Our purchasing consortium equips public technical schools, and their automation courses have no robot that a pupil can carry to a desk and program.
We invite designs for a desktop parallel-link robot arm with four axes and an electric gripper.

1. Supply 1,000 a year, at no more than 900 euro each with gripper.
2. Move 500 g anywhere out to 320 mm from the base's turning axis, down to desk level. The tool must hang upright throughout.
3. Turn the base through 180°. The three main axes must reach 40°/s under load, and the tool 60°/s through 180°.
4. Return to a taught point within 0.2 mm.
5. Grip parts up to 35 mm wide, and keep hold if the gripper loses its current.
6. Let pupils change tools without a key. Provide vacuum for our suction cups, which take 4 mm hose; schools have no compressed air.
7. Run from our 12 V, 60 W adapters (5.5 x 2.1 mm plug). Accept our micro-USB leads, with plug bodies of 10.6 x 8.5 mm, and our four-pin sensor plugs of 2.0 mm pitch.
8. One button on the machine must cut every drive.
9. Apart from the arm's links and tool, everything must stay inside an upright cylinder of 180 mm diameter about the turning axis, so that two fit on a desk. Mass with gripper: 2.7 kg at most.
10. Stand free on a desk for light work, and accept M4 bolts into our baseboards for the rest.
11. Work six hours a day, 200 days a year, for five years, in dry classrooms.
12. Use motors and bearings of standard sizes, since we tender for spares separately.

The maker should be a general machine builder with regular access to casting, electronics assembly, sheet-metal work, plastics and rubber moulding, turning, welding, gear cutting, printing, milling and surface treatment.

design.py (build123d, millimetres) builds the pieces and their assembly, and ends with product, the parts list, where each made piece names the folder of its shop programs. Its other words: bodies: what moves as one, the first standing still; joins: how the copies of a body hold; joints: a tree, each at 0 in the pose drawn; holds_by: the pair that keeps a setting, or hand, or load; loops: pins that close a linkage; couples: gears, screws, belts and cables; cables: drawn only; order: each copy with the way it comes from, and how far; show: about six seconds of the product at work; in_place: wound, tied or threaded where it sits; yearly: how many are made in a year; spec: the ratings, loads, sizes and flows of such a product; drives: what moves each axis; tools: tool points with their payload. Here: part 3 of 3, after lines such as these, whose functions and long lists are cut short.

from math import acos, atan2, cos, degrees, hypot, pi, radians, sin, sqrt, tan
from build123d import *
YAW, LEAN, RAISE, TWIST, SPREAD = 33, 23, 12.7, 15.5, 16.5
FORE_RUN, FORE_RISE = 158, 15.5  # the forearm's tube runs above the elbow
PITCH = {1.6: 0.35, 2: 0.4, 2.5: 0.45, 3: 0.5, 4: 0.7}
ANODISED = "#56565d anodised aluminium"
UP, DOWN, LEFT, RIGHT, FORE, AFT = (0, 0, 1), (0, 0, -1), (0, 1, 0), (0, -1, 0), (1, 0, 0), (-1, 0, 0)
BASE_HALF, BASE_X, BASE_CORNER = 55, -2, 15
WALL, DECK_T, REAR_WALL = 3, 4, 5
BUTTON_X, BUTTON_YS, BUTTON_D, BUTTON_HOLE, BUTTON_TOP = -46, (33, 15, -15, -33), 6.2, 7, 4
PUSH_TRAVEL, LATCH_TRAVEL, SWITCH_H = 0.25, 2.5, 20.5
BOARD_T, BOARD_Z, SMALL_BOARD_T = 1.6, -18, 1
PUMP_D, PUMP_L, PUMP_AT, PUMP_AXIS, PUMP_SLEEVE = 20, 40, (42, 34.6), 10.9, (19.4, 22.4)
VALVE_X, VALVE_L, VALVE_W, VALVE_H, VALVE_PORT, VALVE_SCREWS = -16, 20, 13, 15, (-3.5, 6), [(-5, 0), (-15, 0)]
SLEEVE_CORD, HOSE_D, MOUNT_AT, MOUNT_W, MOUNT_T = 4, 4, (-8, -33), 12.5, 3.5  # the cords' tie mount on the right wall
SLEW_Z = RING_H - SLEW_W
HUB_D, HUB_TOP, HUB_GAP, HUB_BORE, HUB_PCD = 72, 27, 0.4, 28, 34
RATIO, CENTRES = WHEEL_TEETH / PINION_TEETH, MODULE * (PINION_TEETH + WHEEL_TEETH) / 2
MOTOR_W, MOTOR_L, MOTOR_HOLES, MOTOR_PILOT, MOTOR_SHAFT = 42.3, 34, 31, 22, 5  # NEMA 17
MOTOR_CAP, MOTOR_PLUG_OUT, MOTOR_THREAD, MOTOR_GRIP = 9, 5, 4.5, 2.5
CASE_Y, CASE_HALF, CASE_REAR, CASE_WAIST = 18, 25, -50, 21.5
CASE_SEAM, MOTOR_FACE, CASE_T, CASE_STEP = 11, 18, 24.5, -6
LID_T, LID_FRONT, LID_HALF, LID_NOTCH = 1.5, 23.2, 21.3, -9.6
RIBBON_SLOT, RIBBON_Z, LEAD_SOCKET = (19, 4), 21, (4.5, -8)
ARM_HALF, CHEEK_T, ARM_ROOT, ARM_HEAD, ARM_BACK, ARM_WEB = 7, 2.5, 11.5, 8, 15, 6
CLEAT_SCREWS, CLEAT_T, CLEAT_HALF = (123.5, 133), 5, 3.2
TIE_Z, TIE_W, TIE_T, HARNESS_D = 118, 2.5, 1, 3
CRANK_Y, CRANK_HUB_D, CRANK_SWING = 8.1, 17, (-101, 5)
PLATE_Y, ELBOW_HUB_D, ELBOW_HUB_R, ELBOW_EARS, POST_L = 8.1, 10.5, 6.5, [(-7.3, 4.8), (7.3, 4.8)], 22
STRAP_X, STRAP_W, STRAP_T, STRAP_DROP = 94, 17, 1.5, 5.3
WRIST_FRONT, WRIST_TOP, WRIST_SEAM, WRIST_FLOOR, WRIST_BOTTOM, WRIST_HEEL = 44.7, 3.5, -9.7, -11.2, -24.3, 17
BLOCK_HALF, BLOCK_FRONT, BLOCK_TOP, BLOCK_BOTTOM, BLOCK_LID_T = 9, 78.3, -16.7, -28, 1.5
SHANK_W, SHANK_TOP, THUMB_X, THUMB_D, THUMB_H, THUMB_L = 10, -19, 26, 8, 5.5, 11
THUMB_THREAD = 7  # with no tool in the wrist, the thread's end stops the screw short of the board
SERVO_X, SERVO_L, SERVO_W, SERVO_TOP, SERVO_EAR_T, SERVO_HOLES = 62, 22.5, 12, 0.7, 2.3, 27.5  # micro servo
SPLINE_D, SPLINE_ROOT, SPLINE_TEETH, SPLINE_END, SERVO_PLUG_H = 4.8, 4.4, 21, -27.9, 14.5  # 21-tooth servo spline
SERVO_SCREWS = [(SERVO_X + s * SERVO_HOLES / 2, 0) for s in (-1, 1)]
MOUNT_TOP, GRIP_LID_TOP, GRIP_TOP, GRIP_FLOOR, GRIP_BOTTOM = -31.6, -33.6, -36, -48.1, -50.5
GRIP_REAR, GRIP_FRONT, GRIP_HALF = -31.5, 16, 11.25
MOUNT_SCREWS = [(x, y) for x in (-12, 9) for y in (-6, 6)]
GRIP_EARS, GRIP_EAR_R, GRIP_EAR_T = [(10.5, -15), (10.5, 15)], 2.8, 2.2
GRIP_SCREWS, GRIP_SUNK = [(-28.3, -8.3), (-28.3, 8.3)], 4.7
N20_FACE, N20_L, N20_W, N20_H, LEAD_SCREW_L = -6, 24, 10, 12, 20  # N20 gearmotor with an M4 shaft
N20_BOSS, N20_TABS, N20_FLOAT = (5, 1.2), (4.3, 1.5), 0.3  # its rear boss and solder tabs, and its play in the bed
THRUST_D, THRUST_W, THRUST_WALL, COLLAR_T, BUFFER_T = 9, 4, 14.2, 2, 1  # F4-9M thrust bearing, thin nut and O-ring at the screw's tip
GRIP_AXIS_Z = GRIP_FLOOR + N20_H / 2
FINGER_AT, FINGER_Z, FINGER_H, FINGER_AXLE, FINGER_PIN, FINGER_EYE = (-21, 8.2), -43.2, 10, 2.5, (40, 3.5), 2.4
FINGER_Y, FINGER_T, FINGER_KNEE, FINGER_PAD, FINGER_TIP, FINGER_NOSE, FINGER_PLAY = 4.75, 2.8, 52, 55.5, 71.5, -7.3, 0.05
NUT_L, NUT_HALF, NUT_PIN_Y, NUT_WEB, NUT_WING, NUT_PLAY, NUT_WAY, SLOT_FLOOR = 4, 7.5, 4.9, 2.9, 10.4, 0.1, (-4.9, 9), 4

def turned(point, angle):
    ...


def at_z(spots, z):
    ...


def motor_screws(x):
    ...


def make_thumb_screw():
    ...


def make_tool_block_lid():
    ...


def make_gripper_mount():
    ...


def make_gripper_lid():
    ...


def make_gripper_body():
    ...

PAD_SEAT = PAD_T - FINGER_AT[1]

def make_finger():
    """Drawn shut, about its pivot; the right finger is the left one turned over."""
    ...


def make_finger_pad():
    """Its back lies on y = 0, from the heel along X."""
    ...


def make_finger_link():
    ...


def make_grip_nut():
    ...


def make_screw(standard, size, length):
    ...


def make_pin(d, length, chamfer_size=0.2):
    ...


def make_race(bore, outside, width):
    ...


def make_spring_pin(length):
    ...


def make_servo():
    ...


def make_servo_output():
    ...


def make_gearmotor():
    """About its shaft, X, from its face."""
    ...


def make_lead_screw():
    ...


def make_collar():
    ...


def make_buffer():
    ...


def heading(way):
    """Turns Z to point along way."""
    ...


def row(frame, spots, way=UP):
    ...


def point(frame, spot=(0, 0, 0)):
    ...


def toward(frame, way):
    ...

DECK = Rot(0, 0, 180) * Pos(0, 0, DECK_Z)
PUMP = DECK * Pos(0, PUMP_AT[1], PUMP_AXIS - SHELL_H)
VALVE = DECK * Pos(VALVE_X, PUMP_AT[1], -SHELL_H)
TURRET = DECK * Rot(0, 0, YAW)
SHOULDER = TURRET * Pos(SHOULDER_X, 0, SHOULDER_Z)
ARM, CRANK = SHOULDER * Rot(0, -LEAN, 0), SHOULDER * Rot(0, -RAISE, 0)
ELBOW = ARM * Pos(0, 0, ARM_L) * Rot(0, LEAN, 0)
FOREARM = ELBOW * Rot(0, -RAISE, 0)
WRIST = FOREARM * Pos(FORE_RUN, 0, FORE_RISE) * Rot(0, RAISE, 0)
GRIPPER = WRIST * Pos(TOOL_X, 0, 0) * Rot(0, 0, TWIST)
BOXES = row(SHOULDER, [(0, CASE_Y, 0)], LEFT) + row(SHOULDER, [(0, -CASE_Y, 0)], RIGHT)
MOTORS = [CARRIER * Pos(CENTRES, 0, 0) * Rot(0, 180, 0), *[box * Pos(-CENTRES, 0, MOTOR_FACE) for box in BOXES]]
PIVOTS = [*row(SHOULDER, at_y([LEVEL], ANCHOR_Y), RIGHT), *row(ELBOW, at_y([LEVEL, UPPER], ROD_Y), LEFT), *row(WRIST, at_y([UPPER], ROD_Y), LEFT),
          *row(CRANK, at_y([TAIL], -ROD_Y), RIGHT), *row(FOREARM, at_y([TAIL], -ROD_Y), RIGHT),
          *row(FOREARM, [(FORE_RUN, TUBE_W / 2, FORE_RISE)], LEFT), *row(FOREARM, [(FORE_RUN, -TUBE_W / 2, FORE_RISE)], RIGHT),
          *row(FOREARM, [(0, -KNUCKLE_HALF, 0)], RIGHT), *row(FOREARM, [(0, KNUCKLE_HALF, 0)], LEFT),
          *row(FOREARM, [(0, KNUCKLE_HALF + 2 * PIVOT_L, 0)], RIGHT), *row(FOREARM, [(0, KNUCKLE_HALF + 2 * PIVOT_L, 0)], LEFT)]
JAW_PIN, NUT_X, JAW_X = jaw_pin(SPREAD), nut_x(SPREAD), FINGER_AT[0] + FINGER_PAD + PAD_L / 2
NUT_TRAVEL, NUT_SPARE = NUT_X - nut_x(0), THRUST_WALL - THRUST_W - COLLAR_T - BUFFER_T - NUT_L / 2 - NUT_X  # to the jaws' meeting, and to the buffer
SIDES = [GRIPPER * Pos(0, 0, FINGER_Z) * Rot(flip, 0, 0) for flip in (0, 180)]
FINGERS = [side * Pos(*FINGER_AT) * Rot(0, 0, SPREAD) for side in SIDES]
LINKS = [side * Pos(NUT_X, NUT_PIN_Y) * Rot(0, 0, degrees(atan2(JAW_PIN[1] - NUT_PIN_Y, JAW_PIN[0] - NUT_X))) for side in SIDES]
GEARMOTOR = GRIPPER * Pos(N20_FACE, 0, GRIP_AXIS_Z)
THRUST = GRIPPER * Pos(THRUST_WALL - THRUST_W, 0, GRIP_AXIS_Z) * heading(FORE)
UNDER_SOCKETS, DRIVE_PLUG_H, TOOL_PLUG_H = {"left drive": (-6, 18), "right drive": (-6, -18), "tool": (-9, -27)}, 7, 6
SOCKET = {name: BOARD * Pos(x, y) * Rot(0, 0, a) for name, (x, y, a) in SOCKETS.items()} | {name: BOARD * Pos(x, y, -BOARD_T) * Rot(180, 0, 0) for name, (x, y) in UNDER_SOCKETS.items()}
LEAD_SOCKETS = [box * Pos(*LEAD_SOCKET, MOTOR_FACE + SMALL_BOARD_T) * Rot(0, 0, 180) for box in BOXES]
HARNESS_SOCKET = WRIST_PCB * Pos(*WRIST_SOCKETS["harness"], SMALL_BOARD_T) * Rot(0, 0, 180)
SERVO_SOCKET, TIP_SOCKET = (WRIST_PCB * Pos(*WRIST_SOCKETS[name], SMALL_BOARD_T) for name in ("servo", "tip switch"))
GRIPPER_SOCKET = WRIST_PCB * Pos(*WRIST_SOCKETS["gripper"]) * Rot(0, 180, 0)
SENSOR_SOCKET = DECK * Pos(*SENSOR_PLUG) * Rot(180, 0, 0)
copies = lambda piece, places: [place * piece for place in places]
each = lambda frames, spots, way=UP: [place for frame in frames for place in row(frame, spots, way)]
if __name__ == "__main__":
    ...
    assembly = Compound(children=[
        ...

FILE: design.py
        WRIST * Pos(THUMB_X, 0, WRIST_BOTTOM - THUMB_H) * make_thumb_screw(),  # Thumb screw-1
        WRIST * Pos(0, 0, BLOCK_BOTTOM - BLOCK_LID_T) * make_tool_block_lid(),  # Tool block lid-1
        *copies(make_screw("ISO10642", 2, 6), row(WRIST, at_z(SERVO_SCREWS, BLOCK_BOTTOM - BLOCK_LID_T), DOWN)),  # Sunk screw M2x6
        WRIST * make_servo(),  # Servo-1
        *copies(make_screw("ISO7045", 2, 6), row(WRIST, at_z(SERVO_SCREWS, BLOCK_TOP + SERVO_EAR_T))),  # Pan screw M2x6
        GRIPPER * Pos(0, 0, GRIP_LID_TOP) * heading(DOWN) * make_screw("ISO7045", 2, 10),  # Pan screw M2x10-1
        GRIPPER * make_servo_output(),  # Servo output-1
        GRIPPER * make_gripper_mount(),  # Gripper mount-1
        GRIPPER * make_gripper_lid(),  # Gripper lid-1
        *copies(make_screw("ISO7045", 2, 4), row(GRIPPER, at_z(MOUNT_SCREWS, MOUNT_TOP))),  # Pan screw M2x4
        *copies(make_screw("ISO7045", 2, 3), row(GRIPPER, at_z(GRIP_EARS, GRIP_TOP + 1))),  # Pan screw M2x3
        GRIPPER * make_gripper_body(),  # Gripper body-1
        *copies(make_screw("ISO4762", 2, 12), row(GRIPPER, at_z(GRIP_SCREWS, GRIP_BOTTOM + GRIP_SUNK), DOWN)),  # Cap screw M2x12
        GEARMOTOR * make_gearmotor(),  # Gripper motor-1
        GEARMOTOR * make_lead_screw(),  # Gripper lead screw-1
        THRUST * Pos(0, 0, THRUST_W / 2 + 0.02) * make_race(4.2, THRUST_D, THRUST_W / 2 - 0.02),  # Thrust bearing seat-1
        THRUST * make_race(4, THRUST_D, THRUST_W / 2),  # Thrust bearing runner-1
        THRUST * Pos(0, 0, -COLLAR_T) * make_collar(),  # Screw collar-1
        THRUST * Pos(0, 0, -COLLAR_T - BUFFER_T / 2) * make_buffer(),  # Nut buffer-1
        GRIPPER * Pos(NUT_X, 0, 0) * make_grip_nut(),  # Grip nut-1
        *copies(make_finger(), FINGERS),  # Finger
        *copies(make_finger_pad(), each(FINGERS, [(FINGER_PAD, PAD_SEAT, 0)])),  # Finger pad
        *copies(make_finger_link(), LINKS),  # Finger link
        *copies(make_pin(FINGER_AXLE, 14), row(GRIPPER, [(FINGER_AT[0], s * FINGER_AT[1], GRIP_BOTTOM) for s in (1, -1)])),  # Dowel 2.5x14
        *copies(make_spring_pin(FINGER_H), each(FINGERS, [(*FINGER_PIN, -FINGER_H / 2)])
                + row(GRIPPER, [(NUT_X, s * NUT_PIN_Y, GRIP_FLOOR + NUT_PLAY + NUT_WING) for s in (1, -1)], DOWN)),  # Spring pin
    ])


# The product

def n(piece, *numbers):
    """Names of copies; a pair is a run of numbers."""
    return [f"{piece}-{k}" for entry in numbers or (1,) for k in (range(entry[0], entry[1] + 1) if isinstance(entry, tuple) else (entry,))]


def ones(*pieces):
    return [f"{piece}-1" for piece in pieces]


def thread(male, d, start, end):
    return {"male": male, "d": d, "pitch": PITCH[d], "from": start, "to": end}


def made(name, material="aluminium 6061-T6", finish=ANODISED, **more):
    return {name: {"folder": name.lower().replace(" ", "_"), "material": material, "finish": finish, **more}}


def bought(name, what, finish, grams=None, **more):
    return {name: {"bought": what, "finish": finish, **({"grams": grams} if grams else {}), **more}}


def screws(kind, standard, *sizes, finish="blackened steel"):
    return {f"{kind} {size}": {"bought": f"{standard} {size}", "finish": finish} for size in sizes}


def put(names, frame=None, way=UP, travel=20):
    return {"put": [names] if isinstance(names, str) else names, **({"from": toward(frame, way), "travel": travel} if frame else {})}


def group(name, steps, frame=None, way=UP, travel=20):
    return [{"group": name, "steps": steps}, put("@" + name, frame, way, travel)]


def pivot_bearings(*numbers):
    return [put(n("Pivot bearing outer ring", k) + n("Pivot bearing inner ring", k), PIVOTS[k - 1], UP, 6) for k in numbers]


def motor_steps(k):
    return [put([f"Stepper {part}-{k}" for part in ("motor", "rotor", "plug board", "socket")]), put(n("Pinion", k), MOTORS[k - 1], DOWN, 10)]


def gearbox_steps(k):
    box, four, two = BOXES[k - 1], (4 * k - 3, 4 * k), (2 * k - 1, 2 * k)
    bearing = lambda i: n("Shaft bearing outer ring", i) + n("Shaft bearing inner ring", i)
    return [put(n("Inner case", k)), put(bearing(2 * k - 1), box, UP, 12), put(n("Dowel 2x8", two), box, UP, 8),
            *group(f"shaft {k}", [put(GEARBOX_SHAFTS[k - 1]), put(n("Wheel", k), box, UP, 12), put(n("Encoder magnet", k + 1), box, UP, 5)], box, UP, 30),
            *group(f"outer half {k}", [put(n("Outer case", k)), put(bearing(2 * k), box, DOWN, 8), *group(f"motor {k + 1}", motor_steps(k + 1), box, UP, 25), put(n("Cap screw M3x6", four), box, DOWN, 12)], box, UP, 12),
            put(n("Cap screw M2.5x12", four), box, DOWN, 18),
            *group(f"encoder {k}", [put(n("Encoder board", k)), put(n("Ribbon socket", k) + n("Motor lead socket", k + 1), box, UP, 5)], box, UP, 12),
            put(n("Pan screw M2x4", two), box, UP, 12), put(n("Ribbon plug", k), box, FORE, 8), put(n("Gearbox lid", k), box, UP, 5), put(n("Lid screw", four), box, UP, 8),
            put(n("Gearbox bracket", k), box, DOWN, 18), put(n("Sunk screw M3x10", two), box, DOWN, 12)]


def hinge(name, on, moves, frame, axis=RIGHT, spot=(0, 0, 0), **more):
    return {"name": name, "type": "hinge", "on": on, "moves": moves, "at": point(frame, spot), "axis": toward(frame, axis), **more}


def loop(a, b, frame, spot=(0, 0, 0)):
    return {"between": [a, b], "at": point(frame, spot), "axis": toward(frame, UP)}


def cable(d, finish, *way):
    return {"d": d, "finish": finish, "through": [[body, point(frame, spot), toward(frame, direction)] for body, frame, spot, direction in way]}


def on_deck(*way):
    return [("base", DECK, spot, direction) for spot, direction in way]


def through_hub(x, y):
    """Up through the deck's arc slot, the base wheel's grommet, which grips it, and the hub."""
    return [("turret", TURRET, (x, y, -DECK_T), UP), ("turret", TURRET, (x, y, SLEW_Z + 2), UP), ("turret", TURRET, (x + 3, y, HUB_TOP + 2), UP)]


def base_loop(out, up, x, y):
    """From the tie on the wall, out from its mount and up from its middle, along the floor in a loop that takes up the base's turn, to a place in the wheel's grommet."""
    wall, level, (xd, yd) = WALL - BASE_HALF + MOUNT_T + SLEEVE_CORD / 2 + out, MOUNT_AT[1] + up, turned((x, y), YAW)
    return on_deck(((MOUNT_AT[0], wall, level), AFT), ((out - 23.5, -32, level - 1), LEFT), ((xd - 9, yd - 12, level - 2), (0.6, 0.8, 0.1)), ((xd, yd, BOARD_Z - 2), UP)) + through_hub(x, y)


def drive_sleeve(side):
    """The way of the braided sleeve round a drive's eight wires, from under its socket to the front of its gearbox."""
    s = (1, -1)[side]
    start = ([((-4.5, 9, -38.5), (0.1, -1, -0.2)), ((-3, -12, -39.3), RIGHT), ((3, -34, -37), (0.1, -1, 0.1))], [((-0.5, -23, -35.5), (0.6, -0.8, -0.1)), ((3, -35, -33), (0, -1, 0.2))])[side]
    return [*on_deck(*start), *base_loop(0, -2 * s, -8.25, 3.35 * s), ("turret", SHOULDER, (-6, 4.5 * s, -19.5), FORE), ("turret", SHOULDER, (19, 8.5 * s, -16.5), (1, 0.4 * s, 0.4))]


def ribbon_wire(k, side):
    """One of the eight wires of a drive's flat cable, from the main board, through its sleeve, to the gearbox."""
    s, off = (1, -1)[side], (k - 3.5) * 1.5
    return cable(1.1, "dark grey plastic", ("base", SOCKET[("left drive", "right drive")[side]], (off, 0, DRIVE_PLUG_H), UP), *drive_sleeve(side),
                 ("turret", SHOULDER, (27.5, 19 * s, 0.8 * off - 8), (0.2, s, 0.5)), ("turret", SHOULDER, (29.2, 34.5 * s, off - 1), (0, s, 0.25)),
                 ("turret", SHOULDER, (CASE_HALF, s * (CASE_Y + RIBBON_Z), off), AFT))


def shoulder_bow(y):
    """Slack for the shoulder's whole range: a bow behind the arm's root, between the crank and the levelling rod, and into the arm's channel."""
    return [("turret", SHOULDER, (-30, y, -20), (-1, 0, 0.45)), ("turret", SHOULDER, (-49, y, -2), UP), ("lower arm", ARM, (-26, y, 29), (1, 0, 0.05)), ("lower arm", ARM, (-4, y, 52), UP)]


def motor_wire(k, side):
    """One of the four leads from an encoder board, out through the lid's notch, to the motor's plug."""
    box, off = BOXES[side], k - 1.5
    return cable(1.1, "black rubber", ("turret", LEAD_SOCKETS[side], (1.5, -1.5 * off, 1.7), FORE), ("turret", box, (-3.8, LID_NOTCH + 0.7 + 1.5 * off, CASE_T), (-0.15, 0, 1)),
                 ("turret", box, (-1.5 + 0.6 * off, -2 + 1.7 * off, CASE_T + 6.5 - 0.8 * off), (0.3, 1, 0.7)), ("turret", box, (0, 3.5 + 1.6 * off, CASE_T + 13), (0, 0, 1)),
                 ("turret", MOTORS[side + 1], (MOTOR_W / 2 + MOTOR_PLUG_OUT - 1.2, 3.2 * off, MOTOR_L - 8), (0, -0.2, 1)))


def servo_wire(k):
    """Two of the three leads arch high, and the third lower."""
    top, reach = ((9.8, 0), (9.2, 1.4), (5.6, 4))[k]
    return cable(1.2, "black rubber", ("wrist", SERVO_SOCKET, (1.5 * (k - 1), 0, SERVO_PLUG_H), (0.3 * k, 0, 1)), ("wrist", WRIST, (51.5 - reach, 1.3 * (k - 1), top), (1, -0.3, 0)),
                 ("wrist", WRIST, (SERVO_X + 1 - reach, -3.2, SERVO_TOP), DOWN))


def gripper_wire(s):
    """From one of the motor's tabs, in a loop that lets the gripper turn, round the thumb screw and up the wrist's heel."""
    off = 0.7 * s
    return cable(1.3, "black rubber", ("gripper", GEARMOTOR, (-N20_L - N20_TABS[1], 0, s * N20_TABS[0]), AFT), ("gripper", GRIPPER, (GRIP_REAR - 5, -3, GRIP_TOP - 3 + 2 * s), (-0.5, -0.7, 0.3 - 0.3 * s)),
                 ("wrist", WRIST, (18, -17, off - 35), (0.2, -1, 0.3)), ("wrist", WRIST, (28, -21, off - 31.5), (1, 0.2, 0)), ("wrist", WRIST, (34.5, -3, off - 31), LEFT),
                 ("wrist", WRIST, (26, 7.5, off - 29.5), (-1, 0, 0.2)), ("wrist", WRIST, (15, 1 + off, -23), (-0.4, -0.3, 1)), ("wrist", GRIPPER_SOCKET, (-2.5, off, 3.7), DOWN))


STEPPER = "NEMA 17 hybrid stepper motor 42 x 34, shaft 5 x 12.5, 1.8 deg, 1 A, 0.33 N m"
SERVO = "digital micro servo, metal gears, 6 V, 0.2 N m"
GEARMOTOR_NAME = "N20 geared DC motor 6 V 0.67 A, 75:1, 290 rpm, 0.076 N m at stall, M4 threaded shaft 20 long"
PUSH_SWITCH, POWER_SWITCH = "tactile switch 6 x 6, 20.5 high, 12 V 50 mA", "latching push switch PVA1 EE H3, 9 x 9.6, 20.5 high, 32 V 0.1 A"
PIVOT_BEARING = "flanged ball bearing 4 x 8 x 3 with extended inner ring, 3.6 wide"
TOOL_BEARING, THRUST_BEARING = "ball bearing MR128ZZ 8 x 12 x 3.5", "thrust ball bearing F4-9M 4 x 9 x 4"
SLEW_BEARING = "thin-section four-point ball bearing 40 x 52 x 7"
low_head = lambda name, d, length: bought(name, f"low-head cross screw M{d}x{length} with locking patch", "stainless steel", material="stainless steel 304", threads=[thread(True, d, (0, 0, 0), (0, 0, -length))])
plug = lambda name, what: bought(name, what, "white plastic", 0.5, material="PA6")
inner, outer = (lambda *k: n("Pivot bearing inner ring", *k)), (lambda *k: n("Pivot bearing outer ring", *k))
pressed = lambda a, b, how="press": [[x, y, how] for x, y in zip(a, b * len(a) if len(b) == 1 else b)]
LEAD_TURNS, SPARE_TURNS = (travel / PITCH[4] * 360 for travel in (NUT_TRAVEL, NUT_SPARE))
GEARBOX_SHAFTS = ones("Output shaft", "Crank shaft")
SWITCHES, STEMS, CAPS = (n(push, (1, 3)) + ones(power) for push, power in (("Push switch", "Power switch"), ("Push switch stem", "Power switch stem"), ("Button cap", "Power button cap")))
BUTTONS = ("reset button", "menu button", "play button", "power button")
TOP_PARTS = SWITCHES + n("Stepper driver", (1, 3)) + ones("Power jack", "USB socket", "Side socket", "Motor lead socket", "Encoder socket", "Air socket")
UNDER_PARTS = n("Drive socket", 1, 2) + ones("Tool socket")
STEPPER_DRIVE = {"rated": 1.2, "peak": 1.44, "speed": 40, "brake": False}  # through 5.1 to 1 at 95%, the motor holds 1.6 N m, and 1.2 at three quarters of that while it turns

product = {
    "name": "Four-axis desktop parallel-link robot arm with gripper",
    "yearly": 1000,

    "pieces": {
        **{k: v for name in ("Base shell", "Lower ring", "Hub", "Turntable", "Gearbox bracket", "Inner case", "Outer case", "Lower arm", "Arm hub", "Cable cleat", "Crank", "Rod anchor", "Elbow block",
                             "Elbow plate", "Elbow hub", "Wrist bracket", "Tool block", "Gripper mount", "Gripper lid", "Gripper body", "Finger", "Finger link",
                             "Drive rod", "Levelling rod", "Upper rod") for k, v in made(name).items()},
        **{k: v for name in ("Bottom plate", "Motor carrier", "Rear panel", "Bearing retainer", "Gearbox lid", "Tool block lid") for k, v in made(name, "aluminium 5052-H32").items()},
        **{k: v for name in ("Main board", "Base encoder board", "Encoder board", "Wrist board") for k, v in made(name, "FR4", "#1f6b3a plastic").items()},
        **made("Forearm", "aluminium 6063-T6"), **made("Base wheel", "brass C360", "brass"), **made("Wheel", "alloy steel 42CrMo4", "steel"), **made("Pinion", "case-hardening steel 16MnCr5", "steel"),
        **{k: v for name in ("Output shaft", "Crank shaft", "Wrist axle") for k, v in made(name, "stainless steel 303", "stainless steel").items()},
        **made("Pump clip", finish="aluminium"), **made("Finger pad", "rubber NBR", "#55565e rubber"),
        **made("Thumb screw", "stainless steel 303", "stainless steel", threads=[thread(True, 4, (0, 0, THUMB_H + THUMB_L - THUMB_THREAD), (0, 0, THUMB_H + THUMB_L))]),
        **made("Grip nut", "brass C360", "brass", threads=[thread(False, 4, (-NUT_L / 2, 0, GRIP_AXIS_Z), (NUT_L / 2, 0, GRIP_AXIS_Z))]),
        **made("Wrist bracket", threads=[thread(False, 4, (THUMB_X, 0, SHANK_TOP), (THUMB_X, 0, WRIST_FLOOR))]),
        **made("Button cap", "ABS", "#55555b plastic"), **made("Power button cap", "ABS", "#d2601e plastic", folder="button_cap"),
        **screws("Sunk screw", "ISO10642", "M2x5", "M2x6", "M2.5x6", "M3x6", "M3x8", "M3x10", "M3x12"), **screws("Cap screw", "ISO4762", "M2x6", "M2x12", "M2.5x10", "M2.5x12", "M3x6"),
        **screws("Pan screw", "ISO7045", "M2x3", "M2x4", "M2x6", "M2x10"), **screws("Pan screw", "ISO7045", "M3x6", "M3x10", finish="stainless steel"), **screws("Button screw", "ISO7380", "M3x6"),
        **screws("Sunk screw", "ISO10642", "M2x8", finish="stainless steel"), **bought("Screw collar", "ISO4035 M4", "steel"), **bought("Nut buffer", "ORING 4x1", "black rubber"),
        **screws("Dowel", "ISO2338", "2x6", "2x8", "2.5x14", "3x8", finish="steel"), **bought("Set screw", "ISO4026 M4x5", "stainless steel"),
        **bought("Stop pin", "hardened dowel pin ISO 8734 4x12", "steel", material="steel"), **bought("Spring pin", "spring pin ISO 8752 2x10", "blackened steel", material="spring steel"),
        **bought("Spring dowel", "spring pin ISO 8752 2x6", "blackened steel", material="spring steel"),
        **bought("Lid screw", "countersunk cross screw ISO 7046 M1.6x5", "blackened steel", material="steel", threads=[thread(True, 1.6, (0, 0, -0.8), (0, 0, -5))]),
        **low_head("Pivot screw", 4, 8), **low_head("Anchor screw", 4, 12), **low_head("Elbow screw", 3, 6),
        **bought("Elbow post", "binding post 4 x 22, tapped M3", "blackened steel", material="steel", threads=[thread(False, 3, (0, 0, -POST_L), (0, 0, 8 - POST_L))]),
        **bought("Foot", "FOOT 10x1", "black rubber"), **bought("Encoder magnet", "MAGNET 6x2.5", "nickel"),  # magnetised across its diameter
        **bought("Shaft bearing outer ring", "BEARING 688", "steel"), **bought("Shaft bearing inner ring", "BEARING 688", "steel"),
        **bought("Pivot bearing outer ring", PIVOT_BEARING, "stainless steel", 0.5, material="steel"), **bought("Pivot bearing inner ring", PIVOT_BEARING, "stainless steel", 0.2, material="steel"),
        **bought("Slewing bearing outer ring", SLEW_BEARING, "steel", 15, material="steel"), **bought("Slewing bearing inner ring", SLEW_BEARING, "steel", 18, material="steel"),
        **bought("Tool bearing outer ring", TOOL_BEARING, "steel", 0.6, material="steel"), **bought("Tool bearing inner ring", TOOL_BEARING, "steel", 0.4, material="steel"),
        **bought("Thrust bearing seat", THRUST_BEARING, "steel", 0.6, material="steel"), **bought("Thrust bearing runner", THRUST_BEARING, "steel", 0.6, material="steel"),
        **bought("Stepper driver", "stepper driver A4988, QFN 5 x 5, 35 V 2 A", "black plastic", 0.1, material="PA6"), **bought("Gap pad", "thermal gap pad 5 x 5 x 1, 3 W/mK", "#7f9fc0 rubber", material="silicone"),
        **bought("Stepper motor", STEPPER, "#3d3d41 paint", 178, material="steel", threads=[thread(False, 3, (x, y, 0), (x, y, MOTOR_THREAD)) for x, y in motor_screws(0)]),
        **bought("Stepper rotor", STEPPER, "steel", 48, material="steel"), **bought("Stepper plug board", STEPPER, "#2f9a68 plastic", 0.5, material="FR4"), **plug("Stepper socket", STEPPER),
        **bought("Servo", SERVO, "#48484d plastic", 12, material="ABS"),
        **bought("Servo output", SERVO, "brass", 1, material="brass", threads=[thread(False, 2, (0, 0, SPLINE_END), (0, 0, SPLINE_END + 5.5))]),
        **bought("Gripper motor", GEARMOTOR_NAME, "steel", 9, material="steel"),
        **bought("Gripper lead screw", GEARMOTOR_NAME, "steel", 2, material="steel", threads=[thread(True, 4, (0.5, 0, 0), (LEAD_SCREW_L, 0, 0))]),
        **bought("Vacuum pump", "diaphragm vacuum pump 12 V 2 W, 20 x 40", "steel", 35, material="steel"), **bought("Pump sleeve", "rubber sleeve 19.4 x 1.5, 8 long", "black rubber", material="EPDM rubber"),
        **bought("Vent valve", "3/2 solenoid air valve 12 V 1 W, 20 x 13 x 15", "steel", 14, material="steel", threads=[thread(False, 2.5, (x, y, 0), (x, y, 4)) for x, y in VALVE_SCREWS]),
        **{k: v for name in ("Deck grommet", "Wheel grommet") for k, v in bought(name, "self-adhesive grommet strip, 0.5 thick", "black rubber", material="EPDM rubber").items()},
        **{k: v for name in ("Cable tie", "Base tie") for k, v in bought(name, "cable tie 2.5 x 100", "black plastic", material="PA6", flexible=True).items()},
        **bought("Tie mount", "self-adhesive cable tie mount 12.5 x 12.5", "black plastic", material="PA6"),
        **bought("Cable strap", "hook-and-loop cable strap 16 mm", "#33343c fabric", 1, material="fabric", flexible=True),
        **bought("Push switch", PUSH_SWITCH, "black plastic", 0.3, material="PA6"), **bought("Push switch stem", PUSH_SWITCH, "black plastic", 0.2, material="PA6"),
        **bought("Power switch", POWER_SWITCH, "black plastic", 0.5, material="PA6"), **bought("Power switch stem", POWER_SWITCH, "black plastic", 0.2, material="PA6"),
        **bought("Power jack", "board-mounted DC jack 5.5 x 2.1, 24 V 5 A", "black plastic", 2, material="PA6"), **bought("USB socket", "micro USB socket, type B", "nickel", 0.5, material="steel"),
        **plug("Side socket", "JST PH socket, 4 ways, 2 A"), **plug("Drive socket", "JST ZH upright socket with plug, 8 ways, 2 A"), **plug("Harness socket", "JST SH socket with plug, 6 ways, 1 A"),
        **plug("Motor lead socket", "JST ZH socket with plug, 4 ways, 2 A"), **plug("Encoder socket", "JST SH socket with plug, 4 ways, 1 A"), **plug("Gripper socket", "JST ZH socket with plug, 2 ways, 2 A"),
        **plug("Upright encoder socket", "JST SH upright socket with plug, 4 ways, 1 A"), **plug("Servo socket", "upright wire-to-board socket with plug, 3 ways, 1.5 pitch, 2 A"),
        **plug("Tool socket", "JST SH upright socket with plug, 6 ways, 1 A"), **plug("Tip socket", "JST SH upright socket, 2 ways, 1 A"),
        **plug("Ribbon socket", "JST ZH socket, 8 ways, 2 A"), **plug("Ribbon plug", "JST ZH plug, 8 ways, 2 A"), **plug("Air socket", "JST ZH socket with plug, 4 ways, 2 A"),
    },
    "bodies": {
        "base": ones("Base shell"),
        "turret": ones("Hub", "Base wheel", "Wheel grommet", "Stop pin", "Encoder magnet", "Slewing bearing inner ring", "Turntable", "Rod anchor", "Anchor screw") + inner(1) + n("Cap screw M2.5x10", (1, 4))
        + n("Dowel 2x6", (1, 4)) + n("Dowel 3x8", 3, 4) + n("Pan screw M3x10", (5, 8)) + n("Sunk screw M3x12", (1, 4)) + n("Sunk screw M3x10", (1, 4)) + n("Dowel 2x8", (1, 4)) + n("Shaft bearing outer ring", (1, 4)) + n("Pan screw M2x4", (1, 4))
        + [c for piece in ("Gearbox bracket", "Inner case", "Outer case", "Encoder board", "Ribbon socket", "Ribbon plug", "Gearbox lid") for c in n(piece, 1, 2)]
        + [c for piece in ("Stepper motor", "Stepper plug board", "Stepper socket", "Motor lead socket") for c in n(piece, 2, 3)]
        + [c for piece in ("Cap screw M2.5x12", "Cap screw M3x6", "Lid screw") for c in n(piece, (1, 8))],
        "lower arm": ones("Lower arm", "Arm hub", "Cable cleat", "Cable tie", "Output shaft", "Wheel") + n("Encoder magnet", 2) + n("Shaft bearing inner ring", 1, 2) + n("Cap screw M2x6", (1, 4)) + n("Set screw", 1, 2)
        + n("Sunk screw M2.5x6", 3, 4) + n("Spring dowel", 1) + outer(9, 10),
        "crank": ones("Crank", "Crank shaft") + n("Stop pin", 2) + n("Wheel", 2) + n("Encoder magnet", 3) + n("Shaft bearing inner ring", 3, 4) + n("Set screw", 3, 4) + inner(5) + n("Pivot screw", 4),
        "forearm": ones("Forearm", "Elbow block", "Wrist axle", "Cable strap", "Elbow post", "Elbow screw") + n("Button screw M3x6", 1, 2) + n("Spring dowel", 2, 3) + inner((6, 12)) + n("Pivot screw", (5, 7)),
        "drive rod": ones("Drive rod") + outer(5, 6), "levelling rod": ones("Levelling rod") + outer(1, 2), "upper rod": ones("Upper rod") + outer(3, 4),
        "elbow plate": ones("Elbow plate", "Elbow hub") + n("Sunk screw M2x8", 1, 2) + outer(11, 12) + inner(2, 3) + n("Pivot screw", 1, 2),
        "wrist": ones("Wrist bracket", "Wrist board", "Servo socket", "Tool block", "Tool block lid", "Thumb screw", "Servo", "Gripper socket", "Harness socket", "Tip socket", "Tool bearing outer ring") + outer(7, 8) + inner(4)
        + n("Pivot screw", 3) + n("Pan screw M2x4", 5, 6) + n("Sunk screw M2x6", 9, 10) + n("Pan screw M2x6", 1, 2),
        "gripper": ones("Servo output", "Gripper mount", "Gripper lid", "Gripper body", "Gripper motor", "Tool bearing inner ring", "Thrust bearing seat", "Pan screw M2x10")
        + n("Pan screw M2x4", (7, 10)) + n("Pan screw M2x3", 3, 4) + n("Cap screw M2x12", 1, 2) + n("Dowel 2.5x14", 1, 2),
        "lead screw": ones("Gripper lead screw", "Screw collar", "Nut buffer", "Thrust bearing runner"), "nut": ones("Grip nut") + n("Spring pin", 3, 4),
        **{f"{side} finger": n("Finger", k) + n("Finger pad", k) + n("Spring pin", k) for k, side in ((1, "left"), (2, "right"))}, **{f"{side} link": n("Finger link", k) for k, side in ((1, "left"), (2, "right"))},
        **{f"rotor {k}": n("Stepper rotor", k) + n("Pinion", k) for k in (1, 2, 3)}, **{name: [stem, top] for name, stem, top in zip(BUTTONS, STEMS, CAPS)},
    },
    "joins": [
        *pressed(n("Foot", (1, 4)), ones("Bottom plate"), "glue"), *pressed(n("Encoder magnet", (1, 3)), ones("Base wheel") + GEARBOX_SHAFTS, "glue"),
        *pressed(TOP_PARTS + UNDER_PARTS, ones("Main board"), "solder"), *pressed(ones("Upright encoder socket"), ones("Base encoder board"), "solder"),
        *pressed(n("Ribbon socket", 1, 2) + n("Motor lead socket", 2, 3), n("Encoder board", 1, 2, 1, 2), "solder"), *pressed(n("Ribbon plug", 1, 2), n("Ribbon socket", 1, 2)),
        *pressed(ones("Harness socket", "Gripper socket", "Servo socket", "Tip socket"), ones("Wrist board"), "solder"),
        *pressed(CAPS, STEMS),  # each cap's flange also traps it under the deck
        *pressed(ones("Deck grommet", "Tie mount", "Wheel grommet"), ones("Base shell", "Base shell", "Base wheel"), "glue"),
        ["Screw collar-1", "Gripper lead screw-1", "glue"],  # thread locker
        *pressed(n("Gap pad", (1, 3)) + n("Finger pad", 1, 2), n("Stepper driver", (1, 3)) + n("Finger", 1, 2), "glue"),
        *pressed(ones("Vacuum pump", "Pump clip"), ones("Pump sleeve")), *pressed(ones("Cable strap", "Cable tie", "Base tie"), ones("Forearm", "Cable cleat", "Tie mount"), "tie"),
        *pressed(n("Pinion", (1, 3)), n("Stepper rotor", (1, 3))), *pressed(n("Wheel", 1, 2), GEARBOX_SHAFTS),
        *pressed(n("Dowel 3x8", (1, 4)), n("Lower ring", 1, 1) + n("Hub", 1, 1)), *pressed(n("Stop pin", 1, 2), ones("Base wheel", "Crank")),
        *pressed(n("Spring dowel", (1, 3)) + n("Dowel 2.5x14", 1, 2), ones("Arm hub") + n("Elbow block", 1, 1) + n("Gripper body", 1, 1)),
        ["Slewing bearing outer ring-1", "Lower ring-1", "press"], ["Slewing bearing inner ring-1", "Hub-1", "press"],
        *pressed(n("Shaft bearing outer ring", (1, 4)), ["Inner case-1", "Outer case-1", "Inner case-2", "Outer case-2"]), *pressed(n("Shaft bearing inner ring", (1, 4)), n("Output shaft", 1, 1) + n("Crank shaft", 1, 1)),
        *pressed(outer((1, 12)), [c for piece in ("Levelling rod", "Upper rod", "Drive rod", "Wrist bracket", "Lower arm", "Elbow hub") for c in n(piece, 1, 1)]),
        *pressed(ones("Wrist axle", "Tool bearing outer ring", "Tool bearing inner ring"), ones("Forearm", "Tool block", "Gripper mount")),
        *pressed(n("Spring pin", (1, 4)), n("Finger", 1, 2) + n("Grip nut", 1, 1)),
        *pressed(n("Dowel 2x8", (1, 4)) + n("Dowel 2x6", (1, 4)), n("Inner case", 1, 1, 2, 2) + ones("Turntable") * 4),  # m6 pins tapped into blind H7 holes
    ],
    # The shoulder and the forearm drive limit each other: the controller keeps 25 to 150 degrees between the two main links, clear of the parallelogram's dead centres.
    "joints": [
        hinge("base turn", "base", "turret", DECK, UP, range=[-90 - YAW, 90 - YAW]),
        hinge("shoulder", "turret", "lower arm", SHOULDER, range=[-90 - LEAN, 40 - LEAN], after={"forearm drive": -48}),
        hinge("forearm drive", "turret", "crank", SHOULDER, range=list(CRANK_SWING), after={"shoulder": -40}),
        hinge("elbow", "lower arm", "forearm", ELBOW), hinge("crank pin", "crank", "drive rod", PIVOTS[4], UP), hinge("anchor pin", "turret", "levelling rod", PIVOTS[0], UP),
        hinge("plate pivot", "forearm", "elbow plate", ELBOW), hinge("plate pin", "elbow plate", "upper rod", PIVOTS[2], UP), hinge("wrist pivot", "forearm", "wrist", WRIST),
        hinge("tool turn", "wrist", "gripper", GRIPPER, UP, range=[-90 - TWIST, 90 - TWIST]),
        hinge("grip", "gripper", "lead screw", GEARMOTOR, FORE, range=[-round(SPARE_TURNS), round(LEAD_TURNS)]),
        {"name": "nut", "type": "slide", "on": "gripper", "moves": "nut", "at": point(GRIPPER, (NUT_X, 0, GRIP_AXIS_Z)), "axis": toward(GRIPPER, FORE)},
        *[hinge(f"{side} finger", "gripper", f"{side} finger", frame, UP) for side, frame in zip(("left", "right"), FINGERS)],
        *[hinge(f"{side} link", "nut", f"{side} link", frame, UP) for side, frame in zip(("left", "right"), LINKS)],
        hinge("rotor 1", "base", "rotor 1", MOTORS[0], DOWN), hinge("rotor 2", "turret", "rotor 2", MOTORS[1], DOWN), hinge("rotor 3", "turret", "rotor 3", MOTORS[2], UP),
        *[{"name": name, "type": "slide", "on": "base", "moves": name, "at": point(DECK, (BUTTON_X, y, 0)), "axis": toward(DECK, DOWN), "range": [0, travel], "holds_by": [switch, stem]}
          for name, y, switch, stem, travel in zip(BUTTONS, BUTTON_YS, SWITCHES, STEMS, [PUSH_TRAVEL] * 3 + [LATCH_TRAVEL])],  # each switch's own spring holds its button up; only the power switch latches
    ],
    "loops": [loop("drive rod", "forearm", PIVOTS[5]), loop("levelling rod", "elbow plate", PIVOTS[1]), loop("upper rod", "wrist", PIVOTS[3]),
              *[loop(f"{side} link", f"{side} finger", frame, (*FINGER_PIN, 0)) for side, frame in zip(("left", "right"), FINGERS)]],
    "couples": [*[{"follows": f"rotor {k}", "drive": joint, "ratio": -RATIO, "between": [f"Pinion-{k}", wheel_copy]}
                  for k, joint, wheel_copy in ((1, "base turn", "Base wheel-1"), (2, "shoulder", "Wheel-1"), (3, "forearm drive", "Wheel-2"))],
                {"follows": "nut", "drive": "grip", "ratio": -PITCH[4] / 360, "between": ["Grip nut-1", "Gripper lead screw-1"]}],
    "drives": [*[{"joint": joint, "by": [f"Stepper motor-{k}", f"Stepper rotor-{k}"], **STEPPER_DRIVE} for k, joint in enumerate(("base turn", "shoulder", "forearm drive"), 1)],
               {"joint": "tool turn", "by": ["Servo-1", "Servo output-1"], "rated": 0.15, "peak": 0.2, "speed": 60, "brake": False},
               # For the second that a grip lasts, 0.063 N m pulls the nut with 150 N: 9.8 N a jaw when shut and 17 N on a 10 mm part. The bridge chops at 0.6 A, which is 0.067 N m
               {"joint": "grip", "by": ["Gripper motor-1", "Gripper lead screw-1"], "rated": 0.063, "peak": 0.067, "speed": 1500, "brake": False}],
    "tools": [{"on": "Gripper body-1", "at": point(GRIPPER, (JAW_X, 0, FINGER_Z)), "payload_kg": 0.5}],
    # Supply: 12 V 5 A from the adapter, through the jack, a 5 A fuse and the transistor that the power button switches; that button is the stop, and cuts every drive. All rails together draw 3.7 A at most, with the converters at 90%.
    # 12 V, 2.9 A: three A4988 drivers at up to 1 A rms a phase, and a transistor each for the pump (0.17 A) and the vent valve (0.08 A), which share a four-way plug.
    # The controller halves each driver's current by itself: the base's always, the other two at rest without a load. In a reset all three hold at full current.
    # The base then sheds 6 W at work and 3 W at rest; the drivers' share goes through gap pads and the board's earthed posts into the shell.
    # 6 V, 1.2 A: a step-down converter for the servo and the gripper's DRV8847 bridge, both reached by the braided six-core harness through the wrist board.
    # The controller reads the bridge's current and stops the motor when the jaws bear on a part or the nut on its buffer. The sixth core brings back a tool's tip switch.
    # 5 V, 0.3 A: a step-down converter for the ATmega2560, the USB bridge, the buzzer, the three AS5600 encoders and, through a resettable fuse, the side socket.
    # Each shoulder drive has one flat cable in a braided sleeve: four motor leads, which its encoder board passes on, and 5 V, ground, SCL and SDA.
    # The base motor and the base encoder have a four-core lead each. There are no brakes and no fan: without power the arm sinks, the forearm as far as the crank's stop.
    # Air: the pump draws on the hose through the valve, which vents the hose to let go. The hose ends open under the wrist until a suction cup takes the gripper's place.
    "cables": [
        *[ribbon_wire(k, side) for side in (0, 1) for k in range(8)], *[motor_wire(k, side) for side in (0, 1) for k in range(4)], *[servo_wire(k) for k in range(3)],
        *[cable(SLEEVE_CORD, "#2c2c2f fabric", *drive_sleeve(side)) for side in (0, 1)],
        cable(HARNESS_D, "#2c2c2f fabric", ("base", SOCKET["tool"], (0, 0, TOOL_PLUG_H), UP), *on_deck(((-1.5, -34, -35), (0.3, -1, 0))), *base_loop(2.9, 0, -7.1, 0), *shoulder_bow(-2.2),
              ("lower arm", ARM, (ARM_WEB - CLEAT_T - HARNESS_D / 2, 0, TIE_Z), UP), ("lower arm", ARM, (-7, 0.6, 132), (-0.7, 0.1, 1)), ("forearm", FOREARM, (-12.3, 1.2, 7.5), UP), ("forearm", FOREARM, (-3, 1, 17.2), (1, -0.1, 0.1)),
              ("forearm", FOREARM, (18, -2.4, 17.8), FORE), ("forearm", FOREARM, (FORE_RUN - 22, 0, 17.6), FORE), ("forearm", FOREARM, (FORE_RUN, 0, FORE_RISE + 5.2), FORE),
              ("wrist", WRIST, (11, 0, -0.5), (1, 0, -1)), ("wrist", HARNESS_SOCKET, (1.5, 0, 2), (-1, 0, -0.35))),
        *[gripper_wire(s) for s in (-1, 1)],
        cable(3.8, "#45464a rubber", ("forearm", FOREARM, (62, -2.5, 14.5), (1, 0, -0.1)), ("forearm", FOREARM, (STRAP_X - 5, -2.4, 9.2), (1, 0, -0.3)), ("forearm", FOREARM, (STRAP_X + 9, -2, 5.9), (1, 0.1, -0.15)),
              ("forearm", FOREARM, (128, 1.5, 2.4), FORE), ("wrist", GRIPPER_SOCKET, (1.5, 0, 2.1), AFT)),
        cable(HOSE_D, "#dcdcde plastic", ("base", PUMP, (PUMP_AT[0] - PUMP_L - 2, 0, -5), AFT), ("base", VALVE, (2, 0, VALVE_PORT[1]), AFT)),
        cable(HOSE_D, "#dcdcde plastic", ("base", VALVE, (VALVE_PORT[0], -VALVE_W / 2 - 2, VALVE_PORT[1]), RIGHT), *on_deck(((-17, 5, -35), (0.35, -1, 0.2)), ((-10, -5, -19), UP)), *through_hub(-10.8, 0),
              *shoulder_bow(2.2), ("lower arm", ARM, (-6.5, 2.3, 106), UP), ("lower arm", ARM, (-11.8, 2.3, 127), (-0.45, 0, 1)),
              ("forearm", FOREARM, (-17, 2.6, 5.5), UP), ("forearm", FOREARM, (-4, 2.7, 18.4), FORE), ("forearm", FOREARM, (26, 2.6, 17.8), (1, 0, -0.2)), ("forearm", FOREARM, (41, 2.5, 9.5), (1, 0, -0.6)),
              ("forearm", FOREARM, (60, 2.4, 6.3), FORE), ("forearm", FOREARM, (STRAP_X, 2.1, 6.4), FORE), ("forearm", FOREARM, (FORE_RUN - 10, -2.4, 6.3), FORE)),
        cable(2.4, "black rubber", ("base", SOCKET["base motor"], (1.5, 0, 2), FORE), *on_deck(((25, -29, -24), DOWN), ((15, -27, -31), (-1, 0.1, 0.2)), ((2.5, -9, -23), LEFT)),
              ("base", MOTORS[0], (MOTOR_W / 2 + MOTOR_PLUG_OUT - 1.2, 0, MOTOR_L - 8), UP)),
        *[cable(0.8, "black rubber", ("base", SOCKET["base encoder"], (1.5, y, 1.5), FORE), ("base", DECK, (22.5, 31 + y, -12), (0, 0.3, 1)), ("base", DECK, (16.5, 32 + y, -10.5), (-1, -0.4, -0.3)),
                ("base", SENSOR_SOCKET, (-y, 0, 6), DOWN)) for y in (-1.5, -0.5, 0.5, 1.5)],
        *[cable(1.1, colour, ("base", SOCKET["air"], (1.5, y - 1.5, 2), FORE), ("base", DECK, (40, 36 + y, -16), (1, -0.2, 0)), ("base", DECK, (47.5, 34 + 2 * y, -23.5), DOWN), ("base", PUMP, (PUMP_AT[0], 4 * y, 0), AFT))
          for y, colour in ((0.75, "#b02020 rubber"), (-0.75, "black rubber"))],
        *[cable(1.1, colour, ("base", SOCKET["air"], (1.5, y + 1.5, 2), FORE), ("base", DECK, (22, 43 + y, -19.5), (0, 0.3, -1)), ("base", DECK, (14, 45.6 + y, -25), AFT), ("base", DECK, (-31, 43.5 + y, -28), (-1, -0.1, 0)),
                ("base", VALVE, (-VALVE_L - 7, 5 + y, 12), (0, -1, -0.2)), ("base", VALVE, (-VALVE_L, 2 * y, 11), FORE)) for y, colour in ((0.75, "#b02020 rubber"), (-0.75, "black rubber"))],
    ],
    # The gears and the lead screw are greased. Set screws, the screw's collar and the screws inside the gearboxes go in with thread locker.
    # The base motor's carrier is pushed into mesh before its two screws are tightened. The arm's leads are plugged in and tied before the floor goes on.
    "order": [
        put("Base shell-1"), put("Deck grommet-1", DECK, UP, 6),
        *group("base encoder", [put("Base encoder board-1"), put("Upright encoder socket-1", DECK, DOWN, 5)], DECK, UP, 12), put(n("Pan screw M2x3", 1, 2), DECK, UP, 8),
        *group("slewing ring", [put("Lower ring-1"), put(n("Dowel 3x8", 1, 2), DECK, DOWN, 6), put(ones("Slewing bearing outer ring", "Slewing bearing inner ring"), DECK, UP, 10), put("Bearing retainer-1", DECK, UP, 5),
                                put(n("Sunk screw M2x6", (1, 6)), DECK, UP, 8), put("Hub-1", DECK, UP, 15), put(n("Dowel 3x8", 3, 4), DECK, UP, 8),
                                *group("base wheel", [put("Base wheel-1"), put(ones("Encoder magnet", "Stop pin", "Wheel grommet"), DECK, DOWN, 10)], DECK, DOWN, 16), put(n("Cap screw M2.5x10", (1, 4)), DECK, DOWN, 20)], DECK, UP, 20),
        put(n("Pan screw M3x10", 1, 2), DECK, DOWN, 55),
        *group("base drive", [*motor_steps(1), put("Motor carrier-1", DECK, UP, 16), put(n("Sunk screw M3x6", (1, 4)), DECK, UP, 10)], DECK, DOWN, 60),
        put(n("Pan screw M3x10", 3, 4), DECK, DOWN, 55),
        *group("main board", [put("Main board-1"), put(TOP_PARTS + STEMS, DECK, UP, 8), put(UNDER_PARTS, DECK, DOWN, 8), put(CAPS + n("Gap pad", (1, 3)), DECK, UP, 12)], DECK, DOWN, 50),
        put(n("Pan screw M3x6", (1, 4)), DECK, DOWN, 35), put("Tie mount-1", DECK, LEFT, 5), put("Rear panel-1", DECK, AFT, 8), put(n("Sunk screw M2x5", (1, 4)), DECK, AFT, 8),
        *group("shoulder", [
            put("Turntable-1"), put(n("Dowel 2x6", (1, 4)), TURRET, UP, 6),
            *group("left drive", [
                *gearbox_steps(1), put("Rod anchor-1", SHOULDER, RIGHT, 30), *group("levelling rod", [put("Levelling rod-1"), *pivot_bearings(1, 2)], SHOULDER, RIGHT, 30), put("Anchor screw-1", SHOULDER, RIGHT, 20),
                *group("lower arm", [put("Lower arm-1"), *group("arm hub", [put("Arm hub-1"), put("Spring dowel-1", ARM, RIGHT, 15)], ARM, LEFT, 18), put(n("Cap screw M2x6", (1, 4)), ARM, RIGHT, 20),
                                     put("Cable cleat-1", ARM, AFT, 25), put(n("Sunk screw M2.5x6", 3, 4), ARM, FORE, 8)], SHOULDER, RIGHT, 30),
                put("Set screw-1", ARM, FORE, 25), put("Set screw-2", ARM, UP, 25)], TURRET, UP, 10),
            put(n("Sunk screw M3x12", 1, 2), TURRET, DOWN, 14),
            *group("right drive", [*gearbox_steps(2), *group("crank", [put("Crank-1"), put(n("Stop pin", 2), CRANK, RIGHT, 12), *group("drive rod", [put("Drive rod-1"), *pivot_bearings(5, 6)], CRANK, RIGHT, 10),
                                                                       put("Pivot screw-4", CRANK, RIGHT, 10)], SHOULDER, LEFT, 20),
                                   put("Set screw-3", CRANK, FORE, 25), put("Set screw-4", CRANK, UP, 30)], TURRET, UP, 60),
            put(n("Sunk screw M3x12", 3, 4), TURRET, DOWN, 14)], TURRET, UP, 15),
        put(n("Pan screw M3x10", 5, 6), TURRET, UP, 70), put(n("Pan screw M3x10", 7, 8), TURRET, UP, 12),
        *group("forearm", [put("Forearm-1"), put("Elbow block-1", FOREARM, AFT, 70), put(n("Spring dowel", 2, 3), FOREARM, DOWN, 8), put(n("Button screw M3x6", 1, 2), FOREARM, DOWN, 8),
                           put("Wrist axle-1", FOREARM, LEFT, 15)], ARM, UP, 50),
        *pivot_bearings(9, 10), put("Pivot screw-5", FOREARM, RIGHT, 12),
        *group("elbow plate", [put("Elbow plate-1"), put("Elbow hub-1", ELBOW, LEFT, 8), put(n("Sunk screw M2x8", 1, 2), ELBOW, LEFT, 10), *pivot_bearings(11, 12)], ARM, UP, 50),
        put(["Elbow post-1", "Pivot screw-1"], ELBOW, LEFT, 24), put("Elbow screw-1", ELBOW, RIGHT, 8),
        *group("wrist", [put("Wrist bracket-1"),
                         *group("wrist board", [put("Wrist board-1"), put(ones("Harness socket", "Servo socket", "Tip socket"), WRIST, UP, 5), put("Gripper socket-1", WRIST, DOWN, 5)], WRIST, UP, 50),
                         put(n("Pan screw M2x4", 5, 6), WRIST, UP, 20)], WRIST, FORE, 25),
        *pivot_bearings(7, 8), put("Pivot screw-6", WRIST, LEFT, 10), put("Pivot screw-7", WRIST, RIGHT, 10),
        *group("upper rod", [put("Upper rod-1"), *pivot_bearings(3, 4)], ELBOW, LEFT, 10), put(n("Pivot screw", 2, 3), ELBOW, LEFT, 10), put("Thumb screw-1", WRIST, DOWN, 15),
        *group("tool", [
            put("Tool block-1"), put(ones("Tool bearing outer ring", "Tool bearing inner ring"), WRIST, DOWN, 6), put("Tool block lid-1", WRIST, DOWN, 8), put(n("Sunk screw M2x6", 9, 10), WRIST, DOWN, 8),
            *group("gripper top", [put("Gripper lid-1"), put("Gripper mount-1", GRIPPER, UP, 5), put(n("Pan screw M2x4", (7, 10)), GRIPPER, UP, 6)], GRIPPER, DOWN, 8),
            put(ones("Servo", "Servo output"), WRIST, UP, 20), put(n("Pan screw M2x6", 1, 2), WRIST, UP, 25), put("Pan screw M2x10-1", GRIPPER, DOWN, 14),
            *group("gripper", [
                put("Gripper body-1"),
                *group("gripper drive", [put(ones("Gripper motor", "Gripper lead screw")), *[put(names, GRIPPER, FORE, 14) for names in ("Grip nut-1", "Nut buffer-1", "Screw collar-1")],
                                         put(ones("Thrust bearing runner", "Thrust bearing seat"), GRIPPER, FORE, 6)], GRIPPER, UP, 16),
                *[put(n("Finger link", k + 1), LINKS[k], FORE, 14) for k in (0, 1)],
                *[step for k in (0, 1) for step in group(f"finger {k + 1}", [put(n("Finger", k + 1)), put(n("Finger pad", k + 1), FINGERS[k], RIGHT, 6)], SIDES[k], LEFT, 14)],
                put(n("Dowel 2.5x14", 1, 2), GRIPPER, DOWN, 16), put(n("Spring pin", (1, 4)), GRIPPER, UP, 16)], GRIPPER, DOWN, 8),
            put(n("Pan screw M2x3", 3, 4), GRIPPER, UP, 6), put(n("Cap screw M2x12", 1, 2), GRIPPER, DOWN, 18)], WRIST, FORE, 30),
        {"put": ones("Cable tie", "Base tie"), "in_place": "tied"}, {"put": ["Cable strap-1"], "in_place": "wound"},
        *group("floor", [put("Bottom plate-1"), *group("pump", [put("Vacuum pump-1"), put("Pump sleeve-1", DECK, FORE, 15), put("Pump clip-1", DECK, FORE, 15)], DECK, UP, 5), put(n("Sunk screw M2x6", 7, 8), DECK, DOWN, 8),
                         put("Vent valve-1", DECK, UP, 5), put(n("Sunk screw M2.5x6", 1, 2), DECK, DOWN, 8), put(n("Foot", (1, 4)), DECK, DOWN, 3)], DECK, DOWN, 30),
        put(n("Sunk screw M3x8", (1, 4)), DECK, DOWN, 10),
    ],
    "show": [
        {"move": {"base turn": -45, "shoulder": -72, "forearm drive": -75, "tool turn": -45}, "seconds": 1.9}, {"move": {"grip": round(0.7 * LEAD_TURNS)}, "seconds": 1.4, "steady": True},
        {"move": {"base turn": 0, "shoulder": -40, "forearm drive": -40, "tool turn": 0}, "seconds": 1.2},
        {"move": {"base turn": 45, "shoulder": -72, "forearm drive": -75, "tool turn": 45}, "seconds": 1.2}, {"move": {"grip": 0}, "seconds": 1.4, "steady": True},
        {"move": {"base turn": 0, "shoulder": 0, "forearm drive": 0, "tool turn": 0}, "seconds": 1.9},
    ],
    # It stands on its feet; to carry the full payload beyond 170 mm it is bolted down through the three slots.
    "spec": {"grams": 2260, "volts": 12, "watts": 60, "loads": [{"on": pad, "newtons": 2.5, "way": list(DOWN)} for pad in n("Finger pad", 1, 2)]},
}
